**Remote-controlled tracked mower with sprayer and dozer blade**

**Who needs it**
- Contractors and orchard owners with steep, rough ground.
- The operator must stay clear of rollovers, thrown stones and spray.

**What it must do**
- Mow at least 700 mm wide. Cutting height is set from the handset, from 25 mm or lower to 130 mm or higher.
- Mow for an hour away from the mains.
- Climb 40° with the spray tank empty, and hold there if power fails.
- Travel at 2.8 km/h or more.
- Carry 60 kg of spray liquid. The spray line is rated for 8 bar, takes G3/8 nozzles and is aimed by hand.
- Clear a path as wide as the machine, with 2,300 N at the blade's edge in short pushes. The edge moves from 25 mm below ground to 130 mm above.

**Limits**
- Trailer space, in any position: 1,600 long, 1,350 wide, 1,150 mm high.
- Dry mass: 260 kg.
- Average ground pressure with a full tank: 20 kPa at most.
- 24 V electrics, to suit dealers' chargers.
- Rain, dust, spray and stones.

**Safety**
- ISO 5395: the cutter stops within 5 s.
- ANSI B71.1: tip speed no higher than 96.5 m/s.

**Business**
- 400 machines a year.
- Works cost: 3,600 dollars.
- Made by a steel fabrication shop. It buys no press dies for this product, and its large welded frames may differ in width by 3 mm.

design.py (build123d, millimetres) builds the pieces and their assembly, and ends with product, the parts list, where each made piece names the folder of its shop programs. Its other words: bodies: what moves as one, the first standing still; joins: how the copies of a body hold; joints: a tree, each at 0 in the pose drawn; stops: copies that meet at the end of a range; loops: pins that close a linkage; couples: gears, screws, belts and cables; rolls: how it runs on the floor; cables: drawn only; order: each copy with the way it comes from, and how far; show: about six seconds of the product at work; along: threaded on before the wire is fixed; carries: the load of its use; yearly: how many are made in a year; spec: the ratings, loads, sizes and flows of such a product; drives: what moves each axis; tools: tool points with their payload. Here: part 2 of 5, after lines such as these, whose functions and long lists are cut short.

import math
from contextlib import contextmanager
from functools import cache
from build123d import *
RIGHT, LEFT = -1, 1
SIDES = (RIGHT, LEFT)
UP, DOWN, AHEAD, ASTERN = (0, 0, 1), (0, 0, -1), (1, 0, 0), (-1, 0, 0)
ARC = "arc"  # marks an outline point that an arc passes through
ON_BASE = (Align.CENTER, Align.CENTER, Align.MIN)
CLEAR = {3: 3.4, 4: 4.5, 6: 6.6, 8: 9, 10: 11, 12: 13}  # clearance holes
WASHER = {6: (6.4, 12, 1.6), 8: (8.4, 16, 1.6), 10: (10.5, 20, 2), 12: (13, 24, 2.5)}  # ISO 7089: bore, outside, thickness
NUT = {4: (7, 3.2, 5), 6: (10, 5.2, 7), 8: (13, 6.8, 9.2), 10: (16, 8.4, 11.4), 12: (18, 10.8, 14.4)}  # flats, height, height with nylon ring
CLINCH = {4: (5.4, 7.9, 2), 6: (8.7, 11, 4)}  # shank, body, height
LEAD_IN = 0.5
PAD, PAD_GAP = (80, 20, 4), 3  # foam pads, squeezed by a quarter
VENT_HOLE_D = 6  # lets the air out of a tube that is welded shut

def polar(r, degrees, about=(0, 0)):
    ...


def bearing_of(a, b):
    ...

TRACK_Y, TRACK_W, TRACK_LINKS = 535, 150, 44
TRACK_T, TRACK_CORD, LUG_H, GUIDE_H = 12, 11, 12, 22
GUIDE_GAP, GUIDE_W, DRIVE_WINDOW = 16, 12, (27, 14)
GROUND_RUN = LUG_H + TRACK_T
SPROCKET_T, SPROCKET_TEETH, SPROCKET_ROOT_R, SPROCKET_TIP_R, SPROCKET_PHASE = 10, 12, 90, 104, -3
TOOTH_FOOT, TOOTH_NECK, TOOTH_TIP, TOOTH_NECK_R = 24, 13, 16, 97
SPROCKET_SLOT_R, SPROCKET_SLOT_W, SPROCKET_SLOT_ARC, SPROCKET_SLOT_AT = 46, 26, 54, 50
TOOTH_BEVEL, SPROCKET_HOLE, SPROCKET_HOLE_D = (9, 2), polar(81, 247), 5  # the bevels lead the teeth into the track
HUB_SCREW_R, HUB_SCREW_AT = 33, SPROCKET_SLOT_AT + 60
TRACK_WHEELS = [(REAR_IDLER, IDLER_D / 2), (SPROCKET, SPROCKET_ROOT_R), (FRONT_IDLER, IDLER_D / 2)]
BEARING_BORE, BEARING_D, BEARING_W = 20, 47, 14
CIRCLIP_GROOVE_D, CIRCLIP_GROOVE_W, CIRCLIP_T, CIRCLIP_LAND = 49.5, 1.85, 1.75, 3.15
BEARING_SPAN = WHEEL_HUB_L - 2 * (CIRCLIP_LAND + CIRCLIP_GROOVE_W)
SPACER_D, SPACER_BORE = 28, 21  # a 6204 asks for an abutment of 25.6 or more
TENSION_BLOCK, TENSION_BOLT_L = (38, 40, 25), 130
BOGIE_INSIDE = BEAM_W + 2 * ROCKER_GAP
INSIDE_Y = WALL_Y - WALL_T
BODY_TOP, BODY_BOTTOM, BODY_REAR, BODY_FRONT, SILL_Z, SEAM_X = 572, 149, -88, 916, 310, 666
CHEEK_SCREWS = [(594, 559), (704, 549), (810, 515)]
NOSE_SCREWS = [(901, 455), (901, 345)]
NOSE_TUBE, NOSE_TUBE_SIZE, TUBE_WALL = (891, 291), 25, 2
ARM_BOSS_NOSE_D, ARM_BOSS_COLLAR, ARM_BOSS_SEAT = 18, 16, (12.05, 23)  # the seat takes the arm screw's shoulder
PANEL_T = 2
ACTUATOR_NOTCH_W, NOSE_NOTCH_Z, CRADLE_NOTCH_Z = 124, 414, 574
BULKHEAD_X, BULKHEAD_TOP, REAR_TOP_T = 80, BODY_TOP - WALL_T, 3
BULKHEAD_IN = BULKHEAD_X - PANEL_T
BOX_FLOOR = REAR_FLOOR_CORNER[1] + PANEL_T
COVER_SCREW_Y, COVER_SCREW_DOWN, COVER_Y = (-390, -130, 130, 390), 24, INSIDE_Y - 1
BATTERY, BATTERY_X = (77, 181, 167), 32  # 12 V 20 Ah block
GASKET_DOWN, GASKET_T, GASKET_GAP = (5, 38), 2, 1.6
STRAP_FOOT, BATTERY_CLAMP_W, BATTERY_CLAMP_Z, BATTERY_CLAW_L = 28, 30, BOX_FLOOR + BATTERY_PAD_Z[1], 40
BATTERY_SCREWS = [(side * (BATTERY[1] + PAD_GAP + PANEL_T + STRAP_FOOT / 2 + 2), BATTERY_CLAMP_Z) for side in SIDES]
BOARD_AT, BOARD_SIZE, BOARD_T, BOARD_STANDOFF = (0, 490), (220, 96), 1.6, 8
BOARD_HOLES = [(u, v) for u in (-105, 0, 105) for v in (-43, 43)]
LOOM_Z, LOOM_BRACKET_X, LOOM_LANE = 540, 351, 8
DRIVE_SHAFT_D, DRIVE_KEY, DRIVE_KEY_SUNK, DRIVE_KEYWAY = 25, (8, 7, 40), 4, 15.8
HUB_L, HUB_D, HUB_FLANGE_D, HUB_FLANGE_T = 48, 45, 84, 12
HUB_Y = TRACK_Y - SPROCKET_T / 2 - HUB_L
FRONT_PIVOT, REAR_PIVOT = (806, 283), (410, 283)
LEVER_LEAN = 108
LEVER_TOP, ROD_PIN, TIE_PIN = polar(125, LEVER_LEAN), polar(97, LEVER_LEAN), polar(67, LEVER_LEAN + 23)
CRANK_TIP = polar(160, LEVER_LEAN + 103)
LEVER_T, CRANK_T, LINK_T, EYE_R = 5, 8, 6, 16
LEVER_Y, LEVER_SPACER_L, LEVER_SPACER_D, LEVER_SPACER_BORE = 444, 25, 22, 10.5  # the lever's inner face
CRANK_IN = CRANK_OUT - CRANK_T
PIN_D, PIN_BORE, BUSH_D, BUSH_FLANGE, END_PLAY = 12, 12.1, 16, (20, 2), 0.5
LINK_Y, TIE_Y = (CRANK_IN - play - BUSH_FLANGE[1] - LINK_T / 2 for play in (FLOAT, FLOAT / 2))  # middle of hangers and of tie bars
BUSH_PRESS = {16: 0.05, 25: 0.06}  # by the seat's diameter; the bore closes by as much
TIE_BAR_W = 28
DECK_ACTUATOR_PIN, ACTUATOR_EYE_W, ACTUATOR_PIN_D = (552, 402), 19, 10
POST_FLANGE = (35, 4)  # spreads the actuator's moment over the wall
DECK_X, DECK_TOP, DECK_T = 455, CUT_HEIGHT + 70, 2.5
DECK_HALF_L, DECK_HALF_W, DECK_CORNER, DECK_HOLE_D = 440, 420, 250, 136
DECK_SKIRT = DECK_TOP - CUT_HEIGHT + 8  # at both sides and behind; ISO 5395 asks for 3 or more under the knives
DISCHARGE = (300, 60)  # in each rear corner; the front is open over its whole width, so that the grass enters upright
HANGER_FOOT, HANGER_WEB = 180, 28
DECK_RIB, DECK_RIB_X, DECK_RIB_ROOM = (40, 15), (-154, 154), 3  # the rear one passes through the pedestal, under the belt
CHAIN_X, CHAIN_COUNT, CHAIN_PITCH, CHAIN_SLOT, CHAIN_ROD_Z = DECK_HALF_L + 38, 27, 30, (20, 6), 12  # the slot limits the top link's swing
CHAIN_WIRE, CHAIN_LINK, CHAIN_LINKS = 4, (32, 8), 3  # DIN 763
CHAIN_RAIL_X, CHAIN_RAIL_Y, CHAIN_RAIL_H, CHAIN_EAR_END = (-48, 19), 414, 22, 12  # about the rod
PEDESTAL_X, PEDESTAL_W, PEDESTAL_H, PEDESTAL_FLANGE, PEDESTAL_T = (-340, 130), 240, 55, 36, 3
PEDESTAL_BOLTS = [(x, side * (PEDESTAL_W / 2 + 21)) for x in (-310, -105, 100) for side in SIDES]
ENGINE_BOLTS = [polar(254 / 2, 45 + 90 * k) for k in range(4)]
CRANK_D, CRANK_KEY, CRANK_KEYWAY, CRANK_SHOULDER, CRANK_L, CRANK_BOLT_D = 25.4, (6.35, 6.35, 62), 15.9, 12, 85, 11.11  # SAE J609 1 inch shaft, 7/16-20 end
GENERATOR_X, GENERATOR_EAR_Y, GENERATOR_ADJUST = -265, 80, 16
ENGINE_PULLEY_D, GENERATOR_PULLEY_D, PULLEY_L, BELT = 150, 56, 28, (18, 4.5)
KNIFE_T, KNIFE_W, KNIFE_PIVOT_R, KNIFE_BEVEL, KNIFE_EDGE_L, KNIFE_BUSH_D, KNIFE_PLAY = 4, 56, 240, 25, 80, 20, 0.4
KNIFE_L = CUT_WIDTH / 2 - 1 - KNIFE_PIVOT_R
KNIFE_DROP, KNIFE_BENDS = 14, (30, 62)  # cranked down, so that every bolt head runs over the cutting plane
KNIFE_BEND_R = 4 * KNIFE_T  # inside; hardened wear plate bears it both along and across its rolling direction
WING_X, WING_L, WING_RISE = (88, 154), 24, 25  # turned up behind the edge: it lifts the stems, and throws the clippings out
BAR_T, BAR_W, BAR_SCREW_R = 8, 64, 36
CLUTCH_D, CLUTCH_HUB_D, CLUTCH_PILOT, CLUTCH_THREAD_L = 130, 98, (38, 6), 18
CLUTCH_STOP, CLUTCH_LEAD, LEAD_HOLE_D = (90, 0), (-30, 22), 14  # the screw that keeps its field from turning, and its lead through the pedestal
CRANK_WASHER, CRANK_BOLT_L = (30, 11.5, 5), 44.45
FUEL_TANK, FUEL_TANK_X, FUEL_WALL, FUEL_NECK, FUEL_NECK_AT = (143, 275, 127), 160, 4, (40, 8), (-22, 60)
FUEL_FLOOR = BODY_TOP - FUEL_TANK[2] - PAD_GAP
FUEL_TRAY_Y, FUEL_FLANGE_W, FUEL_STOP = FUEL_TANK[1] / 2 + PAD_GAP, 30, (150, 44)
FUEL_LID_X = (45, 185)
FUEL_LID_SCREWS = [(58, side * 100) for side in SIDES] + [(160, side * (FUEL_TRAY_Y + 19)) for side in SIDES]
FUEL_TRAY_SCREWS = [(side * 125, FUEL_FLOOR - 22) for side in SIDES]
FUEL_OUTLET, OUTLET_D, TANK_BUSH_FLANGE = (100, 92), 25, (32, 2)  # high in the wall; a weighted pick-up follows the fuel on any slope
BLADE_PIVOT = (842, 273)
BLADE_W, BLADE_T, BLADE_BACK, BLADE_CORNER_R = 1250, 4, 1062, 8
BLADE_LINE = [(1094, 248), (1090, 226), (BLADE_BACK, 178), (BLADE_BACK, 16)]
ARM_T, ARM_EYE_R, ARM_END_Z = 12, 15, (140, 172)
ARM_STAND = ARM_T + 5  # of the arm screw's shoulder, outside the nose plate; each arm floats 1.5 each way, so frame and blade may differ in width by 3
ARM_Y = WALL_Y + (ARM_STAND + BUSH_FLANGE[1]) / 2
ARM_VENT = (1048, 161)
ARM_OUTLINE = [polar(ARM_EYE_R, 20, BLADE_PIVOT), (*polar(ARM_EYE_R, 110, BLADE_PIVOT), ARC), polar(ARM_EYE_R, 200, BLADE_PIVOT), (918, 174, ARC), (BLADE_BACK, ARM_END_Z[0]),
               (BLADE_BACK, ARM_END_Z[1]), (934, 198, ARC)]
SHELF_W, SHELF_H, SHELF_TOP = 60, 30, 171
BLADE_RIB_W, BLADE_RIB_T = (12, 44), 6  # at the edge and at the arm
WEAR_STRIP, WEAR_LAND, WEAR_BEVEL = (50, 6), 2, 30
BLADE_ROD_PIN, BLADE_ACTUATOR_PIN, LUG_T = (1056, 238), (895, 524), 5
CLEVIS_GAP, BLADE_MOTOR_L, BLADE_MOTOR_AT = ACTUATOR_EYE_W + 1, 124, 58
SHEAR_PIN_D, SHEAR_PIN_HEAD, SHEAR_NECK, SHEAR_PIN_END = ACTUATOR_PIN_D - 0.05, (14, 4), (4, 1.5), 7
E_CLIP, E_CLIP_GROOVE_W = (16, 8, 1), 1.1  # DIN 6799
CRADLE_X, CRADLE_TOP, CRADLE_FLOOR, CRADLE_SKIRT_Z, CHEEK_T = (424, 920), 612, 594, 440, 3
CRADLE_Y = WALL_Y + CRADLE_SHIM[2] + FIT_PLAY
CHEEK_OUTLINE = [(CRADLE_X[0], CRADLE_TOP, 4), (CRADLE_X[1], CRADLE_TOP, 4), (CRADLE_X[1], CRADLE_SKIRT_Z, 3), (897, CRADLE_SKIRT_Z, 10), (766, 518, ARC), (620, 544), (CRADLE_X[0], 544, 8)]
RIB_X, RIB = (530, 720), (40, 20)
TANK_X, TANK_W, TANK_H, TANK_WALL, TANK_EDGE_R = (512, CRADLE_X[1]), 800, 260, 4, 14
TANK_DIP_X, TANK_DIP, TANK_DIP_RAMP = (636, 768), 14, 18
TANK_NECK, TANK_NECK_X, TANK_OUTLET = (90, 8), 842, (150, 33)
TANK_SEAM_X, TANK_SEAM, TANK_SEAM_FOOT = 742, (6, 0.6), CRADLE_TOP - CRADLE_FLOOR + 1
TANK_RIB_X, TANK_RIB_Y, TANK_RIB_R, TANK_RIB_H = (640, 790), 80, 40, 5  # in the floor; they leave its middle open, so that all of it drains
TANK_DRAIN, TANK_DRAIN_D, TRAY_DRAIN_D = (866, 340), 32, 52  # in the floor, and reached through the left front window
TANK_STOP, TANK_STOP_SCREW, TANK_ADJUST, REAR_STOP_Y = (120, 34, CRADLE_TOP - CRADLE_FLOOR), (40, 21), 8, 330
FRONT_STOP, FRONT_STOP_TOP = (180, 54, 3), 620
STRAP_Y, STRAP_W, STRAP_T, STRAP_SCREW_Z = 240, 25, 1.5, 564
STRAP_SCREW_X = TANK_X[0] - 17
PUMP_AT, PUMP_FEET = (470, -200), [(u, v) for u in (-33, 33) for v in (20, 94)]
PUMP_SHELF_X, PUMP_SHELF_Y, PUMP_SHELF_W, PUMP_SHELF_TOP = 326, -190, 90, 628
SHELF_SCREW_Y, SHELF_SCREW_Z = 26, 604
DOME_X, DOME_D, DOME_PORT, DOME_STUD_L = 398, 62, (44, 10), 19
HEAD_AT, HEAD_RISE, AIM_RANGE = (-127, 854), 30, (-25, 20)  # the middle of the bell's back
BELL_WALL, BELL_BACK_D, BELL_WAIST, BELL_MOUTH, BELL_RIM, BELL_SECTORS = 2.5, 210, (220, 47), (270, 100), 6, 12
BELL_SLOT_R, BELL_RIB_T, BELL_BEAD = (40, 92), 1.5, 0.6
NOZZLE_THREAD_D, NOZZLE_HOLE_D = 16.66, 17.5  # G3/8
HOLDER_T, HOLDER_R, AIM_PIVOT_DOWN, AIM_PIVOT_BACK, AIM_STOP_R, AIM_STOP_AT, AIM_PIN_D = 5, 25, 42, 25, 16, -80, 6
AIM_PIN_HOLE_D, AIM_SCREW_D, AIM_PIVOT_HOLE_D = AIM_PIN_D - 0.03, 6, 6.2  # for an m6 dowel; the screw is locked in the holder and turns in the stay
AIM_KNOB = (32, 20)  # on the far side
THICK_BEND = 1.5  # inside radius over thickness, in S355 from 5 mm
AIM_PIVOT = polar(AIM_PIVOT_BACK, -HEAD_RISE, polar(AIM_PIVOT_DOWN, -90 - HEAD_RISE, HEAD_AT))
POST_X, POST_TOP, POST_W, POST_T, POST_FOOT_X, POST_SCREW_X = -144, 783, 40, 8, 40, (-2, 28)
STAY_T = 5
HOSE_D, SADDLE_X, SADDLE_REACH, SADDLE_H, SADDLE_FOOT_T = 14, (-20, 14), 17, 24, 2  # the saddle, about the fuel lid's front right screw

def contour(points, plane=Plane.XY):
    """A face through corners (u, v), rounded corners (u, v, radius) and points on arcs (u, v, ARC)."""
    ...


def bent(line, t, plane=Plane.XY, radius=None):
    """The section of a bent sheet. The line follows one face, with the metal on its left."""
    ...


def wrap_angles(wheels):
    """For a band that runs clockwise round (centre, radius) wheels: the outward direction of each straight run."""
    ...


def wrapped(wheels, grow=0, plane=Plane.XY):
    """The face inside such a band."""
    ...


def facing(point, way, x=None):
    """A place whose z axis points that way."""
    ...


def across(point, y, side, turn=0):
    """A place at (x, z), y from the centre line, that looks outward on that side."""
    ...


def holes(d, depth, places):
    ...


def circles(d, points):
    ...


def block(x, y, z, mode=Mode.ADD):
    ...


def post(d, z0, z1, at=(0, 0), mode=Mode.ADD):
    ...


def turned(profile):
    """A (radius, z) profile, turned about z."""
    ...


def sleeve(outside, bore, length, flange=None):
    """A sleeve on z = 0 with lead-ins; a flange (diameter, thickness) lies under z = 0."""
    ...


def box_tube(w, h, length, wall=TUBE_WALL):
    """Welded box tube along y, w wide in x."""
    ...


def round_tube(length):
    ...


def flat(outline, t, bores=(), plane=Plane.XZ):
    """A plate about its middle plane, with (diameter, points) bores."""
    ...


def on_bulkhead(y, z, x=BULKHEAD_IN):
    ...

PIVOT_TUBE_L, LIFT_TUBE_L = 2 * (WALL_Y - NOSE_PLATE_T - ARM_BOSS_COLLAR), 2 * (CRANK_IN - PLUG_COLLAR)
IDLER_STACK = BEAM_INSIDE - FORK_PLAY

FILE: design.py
BEARING_SPACER_L, IDLER_SPACER_L, BOGIE_SPACER_L = BEARING_SPAN - 2 * BEARING_W, (IDLER_STACK - BEARING_SPAN) / 2, (BOGIE_INSIDE - BEARING_SPAN) / 2


def make_bearing_spacer():
    return sleeve(SPACER_D, SPACER_BORE, BEARING_SPACER_L)


def make_idler_spacer():
    return sleeve(SPACER_D, SPACER_BORE, IDLER_SPACER_L)


def make_bogie_spacer():
    return sleeve(SPACER_D, SPACER_BORE, BOGIE_SPACER_L)


HUB_SCREWS = [polar(HUB_SCREW_R, HUB_SCREW_AT + 120 * k) for k in range(3)]


def sprocket_blank():
    root = SPROCKET_ROOT_R - 0.1
    half_tooth = [(root, TOOTH_FOOT), (TOOTH_NECK_R, TOOTH_NECK), (SPROCKET_TIP_R, TOOTH_TIP)]
    with BuildPart() as part:
        with BuildSketch(Plane.XZ):
            outline = []
            for k in range(SPROCKET_TEETH):
                at = SPROCKET_PHASE + 360 / SPROCKET_TEETH * k
                for flank, steps in ((-1, half_tooth), (1, half_tooth[::-1])):
                    outline += [(*polar(r, at + flank * math.degrees(math.asin(w / 2 / r))), 1.5 if r == SPROCKET_TIP_R else 5) for r, w in steps]
                outline.append((*polar(root, at + 180 / SPROCKET_TEETH), ARC))
            add(contour(outline))
            for k in range(3):
                SlotArc(Edge.make_circle(SPROCKET_SLOT_R, start_angle=-SPROCKET_SLOT_ARC / 2, end_angle=SPROCKET_SLOT_ARC / 2).rotate(Axis.Z, SPROCKET_SLOT_AT + 120 * k),
                        SPROCKET_SLOT_W, mode=Mode.SUBTRACT)
            circles(DRIVE_SHAFT_D + 0.3, [(0, 0)])
            circles(CLEAR[8], HUB_SCREWS)
            circles(SPROCKET_HOLE_D, [SPROCKET_HOLE])
        extrude(amount=SPROCKET_T / 2, both=True)
    return part.part


def make_sprocket():
    (run, depth), face = TOOTH_BEVEL, SPROCKET_T / 2
    with BuildPart() as part:
        add(sprocket_blank())
        for side in SIDES:
            revolve(contour([(SPROCKET_TIP_R - run, side * face), (SPROCKET_TIP_R + run, side * face), (SPROCKET_TIP_R + run, side * (face - 2 * depth))]), Axis.Y, mode=Mode.SUBTRACT)
    return part.part


HUB_BORE, CRANK_BORE = DRIVE_SHAFT_D + 0.02, CRANK_D + 0.02
SPROCKET_HUB_SCREWS = [polar(HUB_SCREW_R, 60 + 120 * k) for k in range(3)]
BAR_SCREWS = [(0, side * BAR_SCREW_R) for side in SIDES]


def make_sprocket_hub():
    """The flange's face is z = 0 and the boss rises from it; the keyway lies toward +x."""
    bore, boss, flange, t, c = HUB_BORE / 2, HUB_D / 2, HUB_FLANGE_D / 2, HUB_FLANGE_T, LEAD_IN
    with BuildPart() as part:
        revolve(contour([(bore + c, 0), (flange - c, 0), (flange, c), (flange, t - c), (flange - c, t), (boss, t, 2), (boss, HUB_L - c),
                         (boss - c, HUB_L), (bore + c, HUB_L), (bore, HUB_L - c), (bore, c)], Plane.XZ), Axis.Z)
        block((0, DRIVE_KEYWAY), (-DRIVE_KEY[0] / 2, DRIVE_KEY[0] / 2), (0, HUB_L), Mode.SUBTRACT)
        holes(8, t, SPROCKET_HUB_SCREWS)
    return part.part


def track_stations(shift):
    """A place on the band's inner face at each pitch, counted from a sprocket tooth; z looks outward."""
    runs, legs = wrap_angles(TRACK_WHEELS), []
    for k, (centre, r) in enumerate(TRACK_WHEELS):
        onward, r_onward = TRACK_WHEELS[(k + 1) % 3]
        wrap = (runs[k - 1] - runs[k]) % 360
        legs.append((math.radians(wrap) * (r + TRACK_CORD), centre, r, runs[k - 1], wrap))
        legs.append((math.dist(polar(r, runs[k], centre), polar(r_onward, runs[k], onward)), centre, r, runs[k], 0))
    total = sum(leg[0] for leg in legs)
    tooth = legs[0][0] + legs[1][0] + math.radians(runs[0] - SPROCKET_PHASE - 120) * (SPROCKET_ROOT_R + TRACK_CORD)
    for k in range(TRACK_LINKS):
        s = (tooth + (k + shift) * total / TRACK_LINKS) % total
        for length, centre, r, start, wrap in legs:
            if s <= length:
                out = start - wrap * s / length
                x, z = polar(0 if wrap else s, out - 90, polar(r, out, centre))
                yield Pos(x, 0, z) * Rot(0, 90 - out, 0)
                break
            s -= length


def make_track():
    """Rubber over steel cores: tread lugs outside, two rows of guide teeth inside, drive windows between them."""
    links, windows, edge = list(track_stations(0.5)), list(track_stations(0)), TRACK_W / 2
    with BuildPart() as lug:
        for side in SIDES:
            foot = [(-18, edge), (18, edge), (18, 52), (27, 40), (27, 12), (-3, 12), (-3, 30), (-18, 48)]
            crown = [(-12, edge - 9), (12, edge - 9), (12, 50), (22, 38), (22, 16), (2, 16), (2, 32), (-12, 50)]
            loft([contour([(u, side * v) for u, v in plan], Plane.XY.offset(z)) for plan, z in ((foot, TRACK_T - 5), (crown, GROUND_RUN + 1))], ruled=True)
    with BuildPart() as guide:
        for side in SIDES:
            with BuildSketch(Plane.XY.offset(2)), Locations((0, side * (GUIDE_GAP + GUIDE_W) / 2)):
                Rectangle(24, GUIDE_W)
            with BuildSketch(Plane.XY.offset(-GUIDE_H)), Locations((0, side * (GUIDE_GAP + GUIDE_W) / 2)):
                Rectangle(9, GUIDE_W / 2)
            loft(ruled=True)
    with BuildPart() as part:
        extrude(wrapped(TRACK_WHEELS, TRACK_T, Plane.XZ), edge, both=True)
        with Locations(*links):
            add(lug.part)
        extrude(wrapped(TRACK_WHEELS, GROUND_RUN, Plane.XZ), TRACK_W, both=True, mode=Mode.INTERSECT)
        extrude(wrapped(TRACK_WHEELS, 0, Plane.XZ), TRACK_W, both=True, mode=Mode.SUBTRACT)
        with Locations(*links):
            add(guide.part)
        with Locations(*windows):
            Box(*DRIVE_WINDOW, 4 * TRACK_T, mode=Mode.SUBTRACT)
    return part.part


# ======== Deck lift
PIVOT_SPAN = FRONT_PIVOT[0] - REAR_PIVOT[0]


def make_lever_spacer():
    return sleeve(LEVER_SPACER_D, LEVER_SPACER_BORE, LEVER_SPACER_L)


ACTUATOR_POST = (LEVER_SPACER_D, ACTUATOR_PIN_D + 0.1, INSIDE_Y - CRANK_IN - POST_FLANGE[1], POST_FLANGE)
POST_SET_SCREW = facing((LEVER_SPACER_D / 2, 0, 8), AHEAD)


def make_actuator_post():
    """Welded inside the wall; the pin's shoulder passes right through it, and an M6 set screw keeps the pin from turning."""
    with BuildPart() as part:
        add(sleeve(*ACTUATOR_POST))
        holes(6, LEVER_SPACER_D / 2, [POST_SET_SCREW])
    return part.part


def make_lift_tube():
    return round_tube(LIFT_TUBE_L)


def make_lever():
    return flat(wrapped([((0, 0), EYE_R + 1), (LEVER_TOP, 14)]), LEVER_T, [(PIN_D + 0.2, [(0, 0)]), (ACTUATOR_PIN_D + 0.2, [ROD_PIN]), (CLEAR[10], [LEVER_TOP])])


CRANK_PINS, TIE_BAR_EYES = [(0, 0), TIE_PIN, CRANK_TIP], [(0, 0), (-PIVOT_SPAN, 0)]


def crank(upright, bores):
    """A bell crank; pivot, tie and hanger pins are screwed into it."""
    with BuildSketch() as sketch:
        add(wrapped([((0, 0), EYE_R + 4), *upright]))
        add(wrapped([((0, 0), EYE_R + 4), (CRANK_TIP, EYE_R - 1)]))
        fillet(sketch.vertices().sort_by_distance(polar(30, LEVER_LEAN + 63))[0], 12)
    return flat(sketch.sketch, CRANK_T, [(10, CRANK_PINS), *bores])


def make_front_crank():
    return crank([(TIE_PIN, EYE_R - 1), (LEVER_TOP, 14)], [(ACTUATOR_PIN_D + 0.2, [ROD_PIN]), (CLEAR[10], [LEVER_TOP])])


def make_rear_crank():
    return crank([(TIE_PIN, EYE_R - 1)], [])


def make_tie_bar():
    return flat(wrapped([(eye, TIE_BAR_W / 2) for eye in TIE_BAR_EYES]), LINK_T, [(BUSH_D, TIE_BAR_EYES)])


# ======== Deck and cutter, built about the engine's axis at the deck's top face
HANGER_PINS = [(pivot[0] + CRANK_TIP[0], pivot[1] + CRANK_TIP[1]) for pivot in (FRONT_PIVOT, REAR_PIVOT)]
HANGER_EYES = [(x - DECK_X, z - DECK_TOP) for x, z in HANGER_PINS]
CHAIN_Y = [(k - (CHAIN_COUNT - 1) / 2) * CHAIN_PITCH for k in range(CHAIN_COUNT)]
DECK_SIDE = [(DECK_HALF_L, DECK_HALF_W), (DECK_CORNER - DECK_HALF_L, DECK_HALF_W), (-DECK_HALF_L, DECK_HALF_W - DECK_CORNER)]
DECK_OUTLINE = DECK_SIDE + [(x, -y) for x, y in DECK_SIDE[::-1]]
DECK_RIB_L = 2 * LINK_Y - LINK_T


def make_deck():
    """Its rear corners are cut off. The skirt is welded under the rim, and the chain rail stiffens the open front."""
    with BuildPart() as part:
        with BuildSketch():
            add(contour([(*corner, 2 * DECK_T) for corner in DECK_OUTLINE]))
            circles(DECK_HOLE_D, [(0, 0)])
            circles(CLEAR[8], [*PEDESTAL_BOLTS, CLUTCH_STOP])
        extrude(amount=-DECK_T)
    return part.part


def make_deck_skirt():
    """A U round the knives, with a discharge in each rear corner."""
    with BuildPart() as part:
        extrude(bent(DECK_OUTLINE, DECK_T, Plane.XY.offset(-DECK_T)), DECK_SKIRT - DECK_T, dir=DOWN)
        for side in SIDES:
            middle = (DECK_CORNER / 2 - DECK_HALF_L, side * (DECK_HALF_W - DECK_CORNER / 2), -DECK_SKIRT)
            with BuildSketch(Plane(origin=middle, x_dir=(1, side, 0), z_dir=(side, -1, 0))):
                RectangleRounded(DISCHARGE[0], 2 * DISCHARGE[1], 25)
            extrude(amount=DECK_T, both=True, mode=Mode.SUBTRACT)
    return part.part


def make_deck_rib():
    """Box tube from hanger to hanger, which carries the pedestal's load."""
    with BuildPart() as part:
        add(box_tube(*DECK_RIB, DECK_RIB_L))
        holes(VENT_HOLE_D, 2 * TUBE_WALL, [(0, 0, DECK_RIB[1] / 2)])
    return part.part


def make_deck_hanger():
    front, rear = HANGER_EYES
    outline = [(-HANGER_FOOT, 0), (HANGER_FOOT, 0), polar(EYE_R, -35, front), (*polar(EYE_R, 55, front), ARC), polar(EYE_R, 130, front), (110, HANGER_WEB, 40),
               (-100, HANGER_WEB, 40), polar(EYE_R, 50, rear), (*polar(EYE_R, 120, rear), ARC), polar(EYE_R, 185, rear)]
    return flat(outline, LINK_T, [(BUSH_D, HANGER_EYES)])


def make_chain_rail():
    """An angle whose ears carry the rod, and whose slots space the chains. Built about the rod, with the lip toward +x."""
    (inner, outer), y = CHAIN_RAIL_X, CHAIN_RAIL_Y + PANEL_T
    with BuildPart() as part:
        extrude(bent([(-y, CHAIN_RAIL_H), (-y, 0), (y, 0), (y, CHAIN_RAIL_H)], PANEL_T, Plane.YZ.offset(inner)), CHAIN_EAR_END - inner, dir=AHEAD)
        fillet(part.edges().filter_by(Axis.Y).group_by(Axis.Z)[-1], 6)
        extrude(bent([(0, 0), (outer, 0), (outer, CHAIN_RAIL_H)], PANEL_T, Plane.XZ), y - 3 * PANEL_T, both=True)
        holes(CLEAR[6], PANEL_T, [across((0, CHAIN_ROD_Z), y, side) for side in SIDES])
        with BuildSketch(), GridLocations(0, CHAIN_PITCH, 1, CHAIN_COUNT):
            RectangleRounded(*CHAIN_SLOT, 2)
        extrude(amount=PANEL_T, mode=Mode.SUBTRACT)
    return part.part


def make_pedestal():
    """A hat section that carries engine and generator over the belt."""
    half, (rear, front) = PEDESTAL_W / 2, PEDESTAL_X
    line = [(half + PEDESTAL_FLANGE, PEDESTAL_T), (half, PEDESTAL_T), (half, PEDESTAL_H)]
    with BuildPart() as part:
        extrude(bent(line + [(-y, z) for y, z in line[::-1]], PEDESTAL_T, Plane.YZ.offset(rear)), front - rear, dir=(1, 0, 0))
        holes(CLEAR[8], PEDESTAL_T, PEDESTAL_BOLTS)
        holes(LEAD_HOLE_D, PEDESTAL_T, [across(CLUTCH_LEAD, half, LEFT)])
        with BuildSketch(Plane.XZ), Locations((DECK_RIB_X[0], 0)):
            RectangleRounded(DECK_RIB[0] + 2 * DECK_RIB_ROOM, 2 * (DECK_RIB[1] + DECK_RIB_ROOM), DECK_RIB_ROOM)
        extrude(amount=PEDESTAL_W, both=True, mode=Mode.SUBTRACT)
        with BuildSketch(Plane.XY.offset(PEDESTAL_H)):
            Circle(35)
            with Locations(*ENGINE_BOLTS):
                Circle(CLEAR[10] / 2)
            with Locations((GENERATOR_X, 0)):
                SlotCenterToCenter(GENERATOR_ADJUST, GENERATOR_PULLEY_D + 12)
                with GridLocations(0, 2 * GENERATOR_EAR_Y, 1, 2):
                    SlotCenterToCenter(GENERATOR_ADJUST, CLEAR[8])
        extrude(amount=-PEDESTAL_T, mode=Mode.SUBTRACT)
    return part.part


KNIFE_PIVOTS = [(0, side * KNIFE_PIVOT_R) for side in SIDES]


def make_cutter_bar():
    outline = wrapped([(KNIFE_PIVOTS[0], 26), ((0, 0), BAR_W / 2 + 4), (KNIFE_PIVOTS[1], 26), ((0, 0), BAR_W / 2 + 4)])
    return flat(outline, BAR_T, [(CLUTCH_PILOT[0] + 0.3, [(0, 0)]), (CLEAR[10], BAR_SCREWS), (12.3, KNIFE_PIVOTS)], Plane.XY)


KNIFE_LAND, KNIFE_TAPER = 0.5, 10
KNIFE_RUN = (KNIFE_T - KNIFE_LAND) / math.tan(math.radians(KNIFE_BEVEL))


def knife_blank():
    """The cutting plane is z = 0, and the eye lies higher."""
    half, edge = KNIFE_W / 2, KNIFE_L - KNIFE_EDGE_L
    waist = half - KNIFE_RUN - 1
    with BuildPart() as part:
        extrude(bent([(-half, KNIFE_DROP), (KNIFE_BENDS[0], KNIFE_DROP), (KNIFE_BENDS[1], 0), (KNIFE_L, 0)], KNIFE_T, Plane.XZ, KNIFE_BEND_R), half, both=True)
        with BuildSketch():
            add(contour([(0, half), (-half + 4, 0, ARC), (0, -waist), (edge - KNIFE_TAPER, -waist, 6), (edge, -half), (KNIFE_L, -half), (KNIFE_L, half, 4)]))
            circles(KNIFE_BUSH_D + 0.4, [(0, 0)])
        extrude(amount=KNIFE_DROP + KNIFE_T, mode=Mode.INTERSECT)
        root = (half + (KNIFE_BEND_R + KNIFE_T) * math.tan(math.radians(WING_RISE / 2)), 0)
        extrude(bent([(0, 0), root, polar(WING_L, WING_RISE, root)], KNIFE_T, Plane.YZ.offset(WING_X[0]), KNIFE_BEND_R), WING_X[1] - WING_X[0], dir=AHEAD)
    return part.part


def make_knife():
    """Swings on its bush, and is ground along the leading edge."""
    half = KNIFE_W / 2
    with BuildPart() as part:
        add(knife_blank())
        extrude(contour([(-half, KNIFE_LAND), (KNIFE_RUN - half, KNIFE_T), (-half, KNIFE_T)], Plane.YZ), KNIFE_L, dir=AHEAD, mode=Mode.SUBTRACT)
    return part.part


KNIFE_BUSH = (KNIFE_BUSH_D, 12.3, KNIFE_T + KNIFE_PLAY + 0.1, (32, 3))


def make_knife_bush():
    return sleeve(*KNIFE_BUSH)


# ======== Fuel tank and battery clamp
def tank(profile, width, edge_r, neck, neck_at, ribbed, sunk=0, neck_under=0):
    """A closed body with a collar on top, sunk all round by that much. A ribbed one has ribs in its floor, and a seam up the outside of each end."""
    top = max(z for _, z in profile)
    with BuildPart() as part:
        with BuildSketch(Plane.XZ):
            add(contour([(*corner, edge_r + 2) for corner in profile]))
            if sunk:
                offset(amount=-sunk)
        extrude(amount=width / 2 - sunk, both=True)
        fillet(part.faces().sort_by(Axis.Y)[0].edges() + part.faces().sort_by(Axis.Y)[-1].edges(), edge_r - sunk)
        post(neck[0] - 2 * sunk, top - edge_r, top + neck[1] - neck_under, neck_at)
        fillet(part.edges().filter_by(GeomType.CIRCLE).filter_by(lambda e: e.is_closed and abs(e.center().Z - top + sunk) < 0.01), 3 + sunk)
        if ribbed:
            r = TANK_RIB_R + sunk
            with Locations(*[across((x, TANK_RIB_H - TANK_RIB_R), TANK_RIB_Y, side) for x in TANK_RIB_X for side in SIDES]):
                add(turned([(0, -r), (*polar(r, -45), ARC), (r, 0), (r, width / 2), (0, width / 2)]), mode=Mode.SUBTRACT)
        if ribbed and not sunk:
            w, proud = TANK_SEAM
            half = [(TANK_SEAM_X + w / 2, width / 2), (TANK_SEAM_X, width / 2 + proud, ARC), (TANK_SEAM_X - w / 2, width / 2)]
            extrude(contour(half + [(x, -y, *arc) for x, y, *arc in half[::-1]], Plane.XY.offset(TANK_SEAM_FOOT)), top - TANK_DIP - edge_r - 2 - TANK_SEAM_FOOT, dir=UP)
    return part.part


FUEL_BODY = ([(-FUEL_TANK[0] / 2, 0), (FUEL_TANK[0] / 2, 0), (FUEL_TANK[0] / 2, FUEL_TANK[2]), (-FUEL_TANK[0] / 2, FUEL_TANK[2])], FUEL_TANK[1], 12, FUEL_NECK, FUEL_NECK_AT, False)

def make_fuel_tank():
    with BuildPart() as part:
        add(tank(*FUEL_BODY))
        add(tank(*FUEL_BODY, FUEL_WALL), mode=Mode.SUBTRACT)
        holes(OUTLET_D, 2 * FUEL_WALL, [facing((FUEL_TANK[0] / 2, *FUEL_OUTLET), (1, 0, 0))])
    return part.part


def make_fuel_tray():
    """A hat section with two tabs for the bulkhead, and a tongue bent up at each end of the tank."""
    y, floor, rear, front = FUEL_TRAY_Y, FUEL_FLOOR, BULKHEAD_X + 12, FUEL_TANK_X + FUEL_TANK[0] / 2 - 30
    ends = [FUEL_TANK_X + end * (FUEL_TANK[0] / 2 + PAD_GAP) for end in (1, -1)]
    line = [(-y - FUEL_FLANGE_W, BODY_TOP), (-y, BODY_TOP), (-y, floor)]
    with BuildPart() as part:
        extrude(bent([(-u, z) for u, z in line] + line[::-1], PANEL_T, Plane.YZ.offset(rear)), front - rear, dir=(1, 0, 0))
        extrude(bent([(ends[0], floor + FUEL_STOP[1]), (ends[0], floor), (ends[1], floor), (ends[1], floor + FUEL_STOP[1])], PANEL_T, Plane.XZ), FUEL_STOP[0] / 2, both=True)
        for tab_y, _ in FUEL_TRAY_SCREWS:
            extrude(bent([(rear + 2, floor), (BULKHEAD_X, floor), (BULKHEAD_X, floor - 34)], PANEL_T, Plane.XZ.offset(-tab_y)), 11, both=True)
        holes(CLINCH[6][0], 3, [(*p, BODY_TOP) for p in FUEL_LID_SCREWS[2:]])
        holes(CLINCH[6][0], 3, [on_bulkhead(*p, BULKHEAD_X) for p in FUEL_TRAY_SCREWS])
    return part.part


def make_fuel_lid():
    y = FUEL_TRAY_Y + FUEL_FLANGE_W
    outline = [(FUEL_LID_X[0], -y + 55, 8), (120, -y, 10), (FUEL_LID_X[1], -y, 8), (FUEL_LID_X[1], y, 8), (120, y, 10), (FUEL_LID_X[0], y - 55, 8)]
    return flat(outline, PANEL_T, [(CLEAR[6] + 0.4, FUEL_LID_SCREWS), (FUEL_NECK[0] + 8, [(FUEL_TANK_X + FUEL_NECK_AT[0], FUEL_NECK_AT[1])])], Plane.XY)


BATTERY_BACK, BATTERY_TOP, BATTERY_Y = BATTERY_X - BATTERY[0] / 2, BOX_FLOOR + BATTERY[2], [side * (BATTERY[1] / 2 + 0.25) for side in SIDES]


def make_battery_clamp():
    """A strap round both batteries that draws them against the bulkhead's pads, with a claw over each."""
    y, low, top = BATTERY[1] + PAD_GAP, BATTERY_CLAMP_Z - BATTERY_CLAMP_W / 2, BATTERY_TOP + PAD_GAP
    line = [(BULKHEAD_IN - PANEL_T, -y - PANEL_T - STRAP_FOOT), (BULKHEAD_IN - PANEL_T, -y - PANEL_T), (BATTERY_BACK - PANEL_T, -y - PANEL_T)]
    with BuildPart() as part:
        extrude(bent([(x, -v) for x, v in line] + line[::-1], PANEL_T, Plane.XY.offset(low)), BATTERY_CLAMP_W, dir=UP)
        for middle in BATTERY_Y:
            claw = bent([(BATTERY_BACK, low), (BATTERY_BACK, top), (BATTERY_BACK + BATTERY_CLAW_L, top)], PANEL_T, Plane.XZ.offset(middle))
            extrude(claw, BATTERY_CLAMP_W / 2, both=True)
        holes(CLEAR[6] + 0.4, 3, [on_bulkhead(*p) for p in BATTERY_SCREWS])
    return part.part


# ======== Dozer blade
def make_dozer_blade():
    with BuildPart() as part:
        extrude(bent(BLADE_LINE, BLADE_T, Plane.XZ), BLADE_W / 2, both=True)
        fillet(part.edges().filter_by(lambda e: abs(e.center().Y) > BLADE_W / 2 - 1).group_by(Axis.Z)[-1], BLADE_CORNER_R)
    return part.part


def make_push_arm():
    return flat(ARM_OUTLINE, ARM_T, [(BUSH_D, [BLADE_PIVOT]), (VENT_HOLE_D, [ARM_VENT])])


SHELF_L = 2 * ARM_Y - ARM_T


def make_blade_shelf():
    """A box tube between the arms: it carries the edge's moment to the actuator in torsion."""
    return box_tube(SHELF_W, SHELF_H, SHELF_L)


def make_blade_rib():
    """A gusset from the edge up to the arm's underside, welded to both."""
    low, high, (narrow, wide) = BLADE_LINE[-1][1] + 4, sum(ARM_END_Z) / 2, BLADE_RIB_W
    with BuildSketch() as sketch:
        add(contour([(BLADE_BACK, low), (BLADE_BACK, high), (BLADE_BACK - wide, high), (BLADE_BACK - wide, ARM_END_Z[0] - 8, 8), (BLADE_BACK - narrow, low, 8)]))
        add(contour(ARM_OUTLINE), mode=Mode.SUBTRACT)
    return flat(sketch.sketch, BLADE_RIB_T)


def make_wear_strip():
    """The scraping edge lies along x, and is ground on the face that looks ahead."""
    half, (width, t) = BLADE_W / 2, WEAR_STRIP
    run = (t - WEAR_LAND) / math.tan(math.radians(WEAR_BEVEL))
    with BuildPart() as part:
        extrude(contour([(-half, 0), (half, 0), (half, width, 3), (-half, width, 3)]), t, dir=UP)
        extrude(contour([(0, WEAR_LAND), (run, t), (0, t)], Plane.YZ), half, both=True, mode=Mode.SUBTRACT)
    return part.part


def make_blade_lug():
    eye = [polar(13, -20, BLADE_ROD_PIN), (*polar(13, 80, BLADE_ROD_PIN), ARC), polar(13, 165, BLADE_ROD_PIN)]
    return flat([(BLADE_BACK - SHELF_W + 2 * TUBE_WALL, SHELF_TOP), (BLADE_BACK, SHELF_TOP), BLADE_LINE[2], polar(30, bearing_of(BLADE_LINE[2], BLADE_LINE[1]), BLADE_LINE[2]), *eye], LUG_T, [(ACTUATOR_PIN_D + 0.3, [BLADE_ROD_PIN])])


CLEVIS_W = CLEVIS_GAP + 2 * LUG_T
SHEAR_PIN_L, SHEAR_NECKS = CLEVIS_W + SHEAR_PIN_END, [CLEVIS_W / 2 + side * (CLEVIS_GAP + ACTUATOR_EYE_W) / 4 for side in SIDES]
E_CLIP_Z = CLEVIS_W + WASHER[10][2] + 0.5


def make_shear_pin():
    """The head lies under z = 0; a neck at each side of the rod's eye, and a groove for the clip."""
    r, (head, head_t), (neck, neck_w), c = SHEAR_PIN_D / 2, SHEAR_PIN_HEAD, SHEAR_NECK, LEAD_IN
    grooves = [(z - neck_w / 2, neck_w, neck) for z in SHEAR_NECKS] + [(E_CLIP_Z, E_CLIP_GROOVE_W, E_CLIP[1])]
    shank_line = [p for z, w, d in grooves for p in ((r, z), (d / 2, z), (d / 2, z + w), (r, z + w))]
    return turned([(0, -head_t), (head / 2, -head_t), (head / 2, 0), (r, 0), *shank_line, (r, SHEAR_PIN_L - c), (r - c, SHEAR_PIN_L), (0, SHEAR_PIN_L)])


# ======== Sprayer
def shelf_screws(y):
    return [facing((CRADLE_X[0], y + side * SHELF_SCREW_Y, SHELF_SCREW_Z), AHEAD) for side in SIDES]


TANK_STOPS = [Pos(sum(TANK_X) / 2, side * TANK_W / 2, CRADLE_FLOOR) * Rot(0, 0, 90 - 90 * side) for side in SIDES]
TANK_STOPS += [Pos(TANK_X[0], side * REAR_STOP_Y, CRADLE_FLOOR) * Rot(0, 0, 90) for side in SIDES]
TANK_STOP_SCREWS = [(end * TANK_STOP_SCREW[0], TANK_STOP_SCREW[1]) for end in (-1, 1)]
STOP_SCREW_PLACES = [stop * Pos(*p) for stop in TANK_STOPS for p in TANK_STOP_SCREWS]


def make_cradle_tray():
    rear, front = CRADLE_X
    with BuildPart() as part:
        extrude(bent([(front, CRADLE_SKIRT_Z), (front, CRADLE_FLOOR), (rear + PANEL_T, CRADLE_FLOOR), (rear + PANEL_T, CRADLE_TOP)], PANEL_T, Plane.XZ), CRADLE_Y, both=True)
        with BuildSketch(Plane.YZ.offset(front)):
            with Locations((0, CRADLE_SKIRT_Z)):
                RectangleRounded(ACTUATOR_NOTCH_W, 2 * (CRADLE_NOTCH_Z - CRADLE_SKIRT_Z), 10)
            with Locations(*[(side * STRAP_Y, STRAP_SCREW_Z) for side in SIDES]):
                Circle(CLINCH[6][0] / 2)
        extrude(amount=-PANEL_T, mode=Mode.SUBTRACT)
        holes(CLINCH[6][0], 3, [(STRAP_SCREW_X, side * STRAP_Y, CRADLE_FLOOR) for side in SIDES] + STOP_SCREW_PLACES)
        holes(CLEAR[6], 3, shelf_screws(PUMP_SHELF_Y))
        holes(CLINCH[4][0], 3, [(PUMP_AT[0] + u, PUMP_AT[1] + v, CRADLE_FLOOR) for u, v in PUMP_FEET])
        holes(TRAY_DRAIN_D, 3, [(*TANK_DRAIN, CRADLE_FLOOR)])
    return part.part


def make_cradle_cheek():
    return flat(CHEEK_OUTLINE, CHEEK_T, [(CLEAR[8], [*CHEEK_SCREWS, NOSE_SCREWS[0]])])


def make_tank_stop():
    """An angle on slots, set against the tank's end or back whatever the moulding has shrunk by."""
    length, foot, high = TANK_STOP
    with BuildPart() as part:
        extrude(bent([(0, high), (0, 0), (foot, 0)], PANEL_T, Plane.YZ), length / 2, both=True)
        with BuildSketch(), Locations(*TANK_STOP_SCREWS):
            SlotCenterToCenter(TANK_ADJUST, CLEAR[6], rotation=90)
        extrude(amount=PANEL_T, mode=Mode.SUBTRACT)
    return part.part


def make_front_stop():
    """Welded to the tray's skirt and to the cheek; the tank's front bears on it."""
    w, h, t = FRONT_STOP
    with BuildSketch() as sketch:
        RectangleRounded(w, h, 4)
    return flat(sketch.sketch, t)


def make_cradle_rib():
    return box_tube(*RIB, 2 * CRADLE_Y)


def make_pump_shelf():
    """A channel with a tab that is screwed to the tray's lip."""
    half, end, low = PUMP_SHELF_W / 2, CRADLE_X[0] - 3 * PANEL_T, CRADLE_FLOOR - PANEL_T
    with BuildPart() as part:
        extrude(bent([(half, low), (half, PUMP_SHELF_TOP), (-half, PUMP_SHELF_TOP), (-half, low)], PANEL_T, Plane.YZ.offset(PUMP_SHELF_X)), end - PUMP_SHELF_X, dir=(1, 0, 0))
        extrude(bent([(CRADLE_X[0], low), (CRADLE_X[0], PUMP_SHELF_TOP), (end - 1, PUMP_SHELF_TOP)], PANEL_T, Plane.XZ), half - 3 * PANEL_T, both=True)
        holes(CLINCH[6][0], 3, shelf_screws(0))
        holes(CLEAR[12], 3, [(DOME_X, 0, PUMP_SHELF_TOP)])
    return part.part


TANK_BODY = ([(TANK_X[0], 0), (TANK_X[1], 0), (TANK_X[1], TANK_H), (TANK_DIP_X[1], TANK_H), (TANK_DIP_X[1] - TANK_DIP_RAMP, TANK_H - TANK_DIP),
              (TANK_DIP_X[0] + TANK_DIP_RAMP, TANK_H - TANK_DIP), (TANK_DIP_X[0], TANK_H), (TANK_X[0], TANK_H)], TANK_W, TANK_EDGE_R, TANK_NECK, (TANK_NECK_X, 0), True)
TANK_DRAIN_HOLE_D = TANK_DRAIN_D - 2 * TANK_WALL


def make_spray_tank():
    """60 litres, with room for foam above."""
    with BuildPart() as part:
        add(tank(*TANK_BODY))
        add(tank(*TANK_BODY, TANK_WALL), mode=Mode.SUBTRACT)
        holes(OUTLET_D, 2 * TANK_WALL, [facing((TANK_X[0], *TANK_OUTLET), (-1, 0, 0))])
        holes(TANK_DRAIN_HOLE_D, 2 * TANK_WALL, [(*TANK_DRAIN, 0)])
    return part.part


def make_tank_strap():
    (rear, front), top = TANK_X, CRADLE_FLOOR + TANK_H
    with BuildPart() as part:
        line = [(rear - STRAP_FOOT, CRADLE_FLOOR), (rear, CRADLE_FLOOR), (rear, top, 8), (front, top, 8), (front, STRAP_SCREW_Z - 15)]
        extrude(bent(line, STRAP_T, Plane.XZ), STRAP_W / 2, both=True)
        holes(CLEAR[6] + 0.4, 3, [(STRAP_SCREW_X, 0, CRADLE_FLOOR)])
        with BuildSketch(Plane.YZ.offset(front)), Locations((0, STRAP_SCREW_Z)):
            SlotCenterToCenter(TANK_ADJUST, CLEAR[6], rotation=90)
        extrude(amount=STRAP_T, mode=Mode.SUBTRACT)
    return part.part


def make_head_post():
    with BuildPart() as part:
        extrude(bent([(POST_X, POST_TOP), (POST_X, BODY_TOP), (POST_FOOT_X, BODY_TOP)], POST_T, Plane.XZ, THICK_BEND * POST_T), POST_W / 2, both=True)
        holes(CLEAR[8], POST_T, [(x, 0, BODY_TOP) for x in POST_SCREW_X])
    return part.part


def make_head_stay():
    """The A that braces the post. The curved slot ends the head's tilt."""
    back, foot = POST_X + POST_T, BODY_TOP + POST_T
    outline = [(back, foot + THICK_BEND * POST_T), (back + THICK_BEND * POST_T, foot), (-116, foot), (-116, 742, 6), (-43, foot), (-18, foot), polar(12, 25, AIM_PIVOT), (*polar(12, 100, AIM_PIVOT), ARC),
               polar(12, 180, AIM_PIVOT), (AIM_PIVOT[0] - 12, POST_TOP + 2, 2), (back, POST_TOP + 2)]
    with BuildPart() as part:
        with BuildSketch(Plane.XZ):
            add(contour(outline))
            circles(AIM_PIVOT_HOLE_D, [AIM_PIVOT])
            ends = [polar(AIM_STOP_R, AIM_STOP_AT - tilt, AIM_PIVOT) for tilt in (AIM_RANGE[0] + 0.6, 0, AIM_RANGE[1] - 0.6)]
            SlotArc(Edge.make_three_point_arc(*ends), AIM_PIN_D + 0.4, mode=Mode.SUBTRACT)
        extrude(amount=STAY_T / 2, both=True)
    return part.part


# The head's pieces are built about the bell's back: z toward the mouth, x down toward the pivot, y to the machine's right.
AIM_STOP = polar(AIM_STOP_R, -AIM_STOP_AT - 90 - HEAD_RISE, (AIM_PIVOT_DOWN, -AIM_PIVOT_BACK))
HOLDER_EAR_X, HOLDER_EAR_L, HOLDER_NECK_Y = (28, 62), AIM_PIVOT_BACK + 19, (-8, -32)


def make_bell_holder():
    ear_in, bend_start = STAY_T / 2, STAY_T / 2 - THICK_BEND * HOLDER_T
    with BuildPart() as part:
        with BuildSketch():
            add(contour([(HOLDER_EAR_X[0], HOLDER_NECK_Y[0], 2), (HOLDER_EAR_X[0], bend_start), (HOLDER_EAR_X[1], bend_start), (HOLDER_EAR_X[1], -18, 8), (HOLDER_EAR_X[0], HOLDER_NECK_Y[1], 15),
                         polar(HOLDER_R, -105), (-HOLDER_R, 0, ARC), polar(HOLDER_R, 30), (HOLDER_EAR_X[0] - 5, HOLDER_NECK_Y[0], 2)]))
            circles(NOZZLE_HOLE_D, [(0, 0)])
        extrude(amount=-HOLDER_T)
        ear = bent([(ear_in + HOLDER_T, -HOLDER_EAR_L), (ear_in + HOLDER_T, 0), (bend_start - 1, 0)], HOLDER_T, Plane.YZ.offset(HOLDER_EAR_X[0]), THICK_BEND * HOLDER_T)
        extrude(ear, HOLDER_EAR_X[1] - HOLDER_EAR_X[0], dir=(1, 0, 0))
        fillet(part.edges().filter_by(Axis.Y).group_by(Axis.Z)[0], 6)
        holes(AIM_SCREW_D, HOLDER_T, [across((AIM_PIVOT_DOWN, -AIM_PIVOT_BACK), ear_in, LEFT)])
        holes(AIM_PIN_HOLE_D, HOLDER_T, [across(AIM_STOP, ear_in, LEFT)])
    return part.part


BELL_OUTSIDE = [(BELL_BACK_D / 2, 0), (BELL_WAIST[0] / 2, BELL_WAIST[1]), (BELL_MOUTH[0] / 2, BELL_MOUTH[1] - BELL_RIM), (BELL_MOUTH[0] / 2 + 1, BELL_MOUTH[1])]
BELL_INSIDE = [(r - BELL_WALL, z + dz) for (r, z), dz in zip(BELL_OUTSIDE, (BELL_WALL, 0.7, 0.7, 0))]


def bell_slots():
    """Two rings of air slots in the back, between its ribs."""
    step = 360 / BELL_SECTORS
    middle = sum(BELL_SLOT_R) / 2
    with BuildSketch() as sketch:
        for k in range(BELL_SECTORS):
            for near, far in ((BELL_SLOT_R[0], middle - 4), (middle + 4, BELL_SLOT_R[1])):
                add(contour([(*polar(r, step * (k + 0.5) + way * (step / 2 - math.degrees(4.5 / r))), 3) for r, way in ((near, -1), (far, -1), (far, 1), (near, 1))]))
    return sketch.sketch


def bell_body():
    """The bell before it is hollowed: flutes round the drum, ribs and a rim on the back, and a bead round the mouth."""
    (back_r, _), (waist_r, waist_z) = BELL_OUTSIDE[:2]
    with BuildPart() as flute:
        extrude(contour([(back_r - 2, 0), (back_r + 0.8, 0), (waist_r + 0.8, waist_z + 2), (waist_r - 2, waist_z + 2)], Plane.XZ), 3, both=True)
    with BuildPart() as rib:
        extrude(contour([(HOLDER_EAR_X[1] + 3, 1), (HOLDER_EAR_X[1] + 7, -3), (back_r - 2, -3), (back_r - 2, 1)], Plane.XZ), BELL_RIB_T / 2, both=True)
    bead = [(r + BELL_BEAD, z) for r, z in BELL_OUTSIDE[2:]]
    with BuildPart() as part:
        revolve(contour([(0, 0), (back_r - BELL_WALL, 0), (back_r - BELL_WALL + 0.3, -3), (back_r - 0.3, -3), *BELL_OUTSIDE[1:3], *bead, (0, BELL_MOUTH[1])], Plane.XZ), Axis.Z)
        with PolarLocations(0, BELL_SECTORS):
            add(flute.part)
            add(rib.part)
    return part.part


def bell_room():
    return turned([(0, BELL_WALL), (*BELL_INSIDE[0], BELL_WALL / 2), *BELL_INSIDE[1:], (0, BELL_MOUTH[1])])


def make_bell():
    with BuildPart() as part:
        add(bell_body())
        add(bell_room(), mode=Mode.SUBTRACT)
        extrude(bell_slots(), BELL_WALL, dir=(0, 0, 1), mode=Mode.SUBTRACT)
        holes(NOZZLE_HOLE_D, BELL_WALL, [(0, 0, 0)])
    return part.part


def make_control_board():
    with BuildPart() as part:
        with BuildSketch():
            RectangleRounded(*BOARD_SIZE, 3)
            circles(3.2, BOARD_HOLES)
        extrude(amount=BOARD_T)
    return part.part


# ======== Standard parts
STANDARD = {
    "Axle screw": ("ISO4762", 12, 25), "Tension axle screw": ("ISO4762", 12, 50), "Axle washer": ("ISO7089", 12), "Tension bolt": ("ISO4017", 12, TENSION_BOLT_L), "Tension nut": ("ISO4032", 12),
    "Reducer screw": ("ISO4762", 10, 25), "Sprocket screw": ("ISO7380", 8, 20), "Shaft screw": ("ISO4762", 10, 25),
    "Lever screw": ("ISO4762", 10, 55), "Washer M10": ("ISO7089", 10), "Washer M8": ("ISO7089", 8), "Washer M6": ("ISO7089", 6),
    "Lock nut M12": ("ISO10511", 12), "Lock nut M8": ("ISO10511", 8), "Lock nut M6": ("ISO10511", 6), "Lock nut M4": ("ISO10511", 4), "Crank nut": ("ISO4035", 10), "Weld nut": ("ISO4035", 10), "Cheek nut": ("ISO4032", 8), "Rod nut": ("ISO4032", 6),
    "Engine bolt": ("ISO4017", 10, 25), "Deck bolt": ("ISO4017", 8, 20), "Generator bolt": ("ISO4017", 8, 25), "Bar bolt": ("ISO4017", 10, 25), "Knife bolt": ("ISO4017", 12, 35),
    "Chain rod": ("ROD", 6, 2 * CHAIN_RAIL_Y + 24), "Clutch stop screw": ("ISO4762", 8, 16), "Cheek screw": ("ISO7380", 8, 20), "Nose screw": ("ISO7380", 8, 20), "Corner screw": ("ISO7380", 8, 25), "Head post screw": ("ISO7380", 8, 20),
    "Panel screw": ("ISO7380", 6, 10), "Aim screw": ("ISO4762", AIM_SCREW_D, 25), "Unit screw": ("ISO4762", 4, 8), "Board screw": ("ISO4762", 3, 6),
    "Clinch nut M6": ("CLINCH", 6), "Clinch nut M4": ("CLINCH", 4), "Cover screw": ("ISO7380", 6, 12), "Fan screw": ("ISO7380", 4, 35), "Post set screw": ("ISO4026", 6, 6),
}
SHOULDER_SCREWS = {"Front pivot screw": (12, 30), "Rear pivot screw": (12, 25), "Link screw": (12, 10), "Hanger screw": (12, 12), "Arm screw": (12, ARM_STAND + ARM_BOSS_SEAT[1]), "Rod pin": (10, 60), "Post pin": (10, 50), "Clevis pin": (10, 30)}
SHOULDER = {10: (16, 7, 8, 13), 12: (18, 9, 10, 16)}  # ISO 7379: head, head height, thread, thread length
BUSH_LENGTHS = {"Wall bush": 20, "Link bush": LINK_T + BUSH_FLANGE[1], "Arm bush": ARM_T + BUSH_FLANGE[1]}  # over the flange
HEXAGON_HEAD = {8: 5.3, 10: 6.4, 12: 7.5}
SHAFT_WASHER = (30, 10.5, 5)
KEY_FLATS = {3: 2.5, 4: 3, 6: 5, 8: 6, 10: 8, 12: 10}


def shank(d, length):
    return [(d / 2, 0), (d / 2, 0.6 - length), (d / 2 - 0.6, -length), (0, -length)]


def with_socket(profile, flats, depth):
    with BuildPart() as part:
        revolve(contour(profile, Plane.XZ), Axis.Z)
        with BuildSketch(Plane.XY.offset(profile[0][1])):
            RegularPolygon(flats / 2, 6, major_radius=False)
        extrude(amount=-depth, mode=Mode.SUBTRACT)
    return part.part


def hexagon(flats, z0, z1):
    return Solid.extrude(Plane.XY.offset(z0) * Face(Wire.make_polygon([polar(flats / math.sqrt(3), 60 * k) for k in range(6)])), (0, 0, z1 - z0))


@cache
def standard(kind, d, length=0):
    if kind == "ISO4762":
        r = {3: 5.5, 4: 7, 6: 10, 8: 13, 10: 16, 12: 18}[d] / 2
        return with_socket([(0, d), (r - d / 10, d), (r, 0.9 * d), (r, 0), *shank(d, length)], KEY_FLATS[d], 0.55 * d)
    if kind == "ISO7380":
        r, h, flats = {4: 7.6, 6: 10.5, 8: 14}[d] / 2, 0.55 * d, {4: 2.5, 6: 4, 8: 5}[d]
        return with_socket([(0, h), (0.4 * d, h), (0.72 * d, 0.58 * h, ARC), (r, 0.15 * h), (r, 0), *shank(d, length)], flats, 0.6 * h)
    if kind == "ISO4026":
        return with_socket([(0, 0), *shank(d, length)], d / 2, 0.4 * d)
    if kind == "ISO7379":
        head, h, thread, thread_l = SHOULDER[d]
        tip = [(r, z - length) for r, z in shank(thread, thread_l)]
        return with_socket([(0, h), (head / 2 - 1, h), (head / 2, h - 1), (head / 2, 0), (d / 2, 0), (d / 2, -length), *tip], d / 2, h / 2)
    with BuildPart() as part:
        if kind == "ISO4017":
            add(hexagon(NUT[d][0], 0, HEXAGON_HEAD[d]))
            add(turned([(0, 0), *shank(d, length)]))
        elif kind == "ROD":
            add(turned([(0, 0), *shank(d, length)]))
        elif kind == "ISO7089":
            post(WASHER[d][1], 0, WASHER[d][2])
            Hole(WASHER[d][0] / 2)
        elif kind == "CLINCH":
            post(CLINCH[d][0], -0.9, 0)
            post(CLINCH[d][1], 0, CLINCH[d][2])
            Hole(d / 2)
        else:
            add(hexagon(NUT[d][0], 0, d / 2 if kind == "ISO4035" else NUT[d][1]))
            if kind == "ISO10511":
                post(0.9 * NUT[d][0], NUT[d][1], NUT[d][2])
            Hole(d / 2)
    return part.part


def fastener(name):
    return standard(*STANDARD[name]) if name in STANDARD else standard("ISO7379", *SHOULDER_SCREWS[name])


def ring(outside, bore, height):
    with BuildPart() as part:
        post(outside, 0, height)
        Hole(bore / 2)
    return part.part


def sintered_bush(name):
    return sleeve(BUSH_D + BUSH_PRESS[BUSH_D], PIN_BORE, BUSH_LENGTHS[name] - BUSH_FLANGE[1], BUSH_FLANGE)


NIPPLE_THREAD_L = 5.5


def make_grease_nipple():
    with BuildPart() as part:
        add(turned([(0, 10), (2, 10), (3.25, 8), (2.2, 5.5), (2.2, 0), *shank(6, NIPPLE_THREAD_L)]))
        add(hexagon(7, 0, 3))
    return part.part


KNOB_THREAD_L = 15


def make_aim_knob():
    d, h = AIM_KNOB
    with BuildPart() as part:
        with BuildSketch(Plane.XY.offset(h / 2)) as star:
            Circle(d / 2)
            with PolarLocations(d / 2 + 1.5, 7):
                Circle(4.5, mode=Mode.SUBTRACT)
            fillet(star.vertices().filter_by(lambda v: abs(v.Y) > 0.01), 1.5)
        extrude(amount=h / 2)
        post(14, 0, h / 2)
        holes(AIM_SCREW_D, KNOB_THREAD_L, [(0, 0, 0)])
    return part.part


def make_cable_tie():
    """Round two 6 mm cables that lie side by side along z."""
    with BuildPart() as part:
        with BuildSketch():
            SlotCenterToCenter(LOOM_LANE, 8.4)
            with Locations((0, 5.5)):
                Rectangle(6, 4)
            SlotCenterToCenter(LOOM_LANE, 6, mode=Mode.SUBTRACT)
        extrude(amount=2.4, both=True)
    return part.part


def make_hose_saddle():
    """Its foot lies under a screw at the origin, and the hose runs through it along x."""
    (rear, front), half = SADDLE_X, HOSE_D / 2 + 3
    with BuildPart() as part:
        with BuildSketch(Plane.YZ.offset(rear)):
            add(contour([(-8, 0), (SADDLE_REACH + half, 0), (SADDLE_REACH + half, SADDLE_H, 4), (SADDLE_REACH - half, SADDLE_H, 4), (SADDLE_REACH - half, SADDLE_FOOT_T), (-8, SADDLE_FOOT_T)]))
            circles(HOSE_D + 0.5, [(SADDLE_REACH, SADDLE_H / 2)])
        extrude(amount=front - rear)
        holes(CLEAR[6], SADDLE_FOOT_T, [(0, 0)])
    return part.part


def make_circlip():
    with BuildPart() as part:
        post(CIRCLIP_GROOVE_D, 0, CIRCLIP_T)
        post(41, 0, CIRCLIP_T, (0.8, 0), Mode.SUBTRACT)
        block((0, 30), (-5, 5), (0, CIRCLIP_T), Mode.SUBTRACT)
    return part.part


def parallel_key(w, h, length):
    """Along z, h high in x from x = 0, with round ends."""
    with BuildPart() as part:
        with BuildSketch(Plane.YZ):
            SlotOverall(length, w, rotation=90)
        extrude(amount=h)
    return part.part


def pad(size):
    with BuildPart() as part:
        Box(*size, align=ON_BASE)
    return part.part


def make_cover_gasket():
    """Lies on the rear top's lip; x runs across the machine, y up the slope from the row of screws."""
    low, high = (COVER_SCREW_DOWN - down for down in GASKET_DOWN[::-1])
    with BuildPart() as part:
        block((-COVER_Y, COVER_Y), (low, high), (0, GASKET_T))
        holes(CLEAR[6], GASKET_T, [(y, 0) for y in COVER_SCREW_Y])
    return part.part


def make_stop_pin():
    r, length, c = AIM_PIN_D / 2, HOLDER_T + STAY_T, LEAD_IN
    return turned([(0, 0), (r - c, 0), (r, c), (r, length - c), (r - c, length), (0, length)])


def make_e_clip():
    with BuildPart() as part:
        add(ring(*E_CLIP))
        block((0, E_CLIP[0]), (-3.25, 3.25), (0, E_CLIP[2]), Mode.SUBTRACT)
    return part.part


def make_crank_bolt():
    with BuildPart() as part:
        add(hexagon(15.9, 0, 7))
        add(turned([(0, 0), *shank(CRANK_BOLT_D, CRANK_BOLT_L)]))
    return part.part


def make_chain():
    """Hangs from a rod at the origin."""
    r, straight = (CHAIN_LINK[1] + CHAIN_WIRE) / 2, CHAIN_LINK[0] - CHAIN_LINK[1]
    with BuildPart() as link:
        with BuildSketch(Plane.XZ):
            SlotCenterToCenter(straight, 2 * r + CHAIN_WIRE, rotation=90)
            SlotCenterToCenter(straight, CHAIN_LINK[1], rotation=90, mode=Mode.SUBTRACT)
        extrude(amount=CHAIN_WIRE / 2, both=True)
    with BuildPart() as part:
        with Locations(*[Pos(0, 0, -0.5 - straight / 2 - k * (CHAIN_LINK[0] + 1)) * Rot(0, 0, 90 * k) for k in range(CHAIN_LINKS)]):
            add(link.part)
    return part.part


# ======== Bought units
REDUCER_NOSE_L = HUB_Y - INSIDE_Y - 2
DRIVE_SHAFT_END = TRACK_Y + SPROCKET_T / 2 - 1 - INSIDE_Y
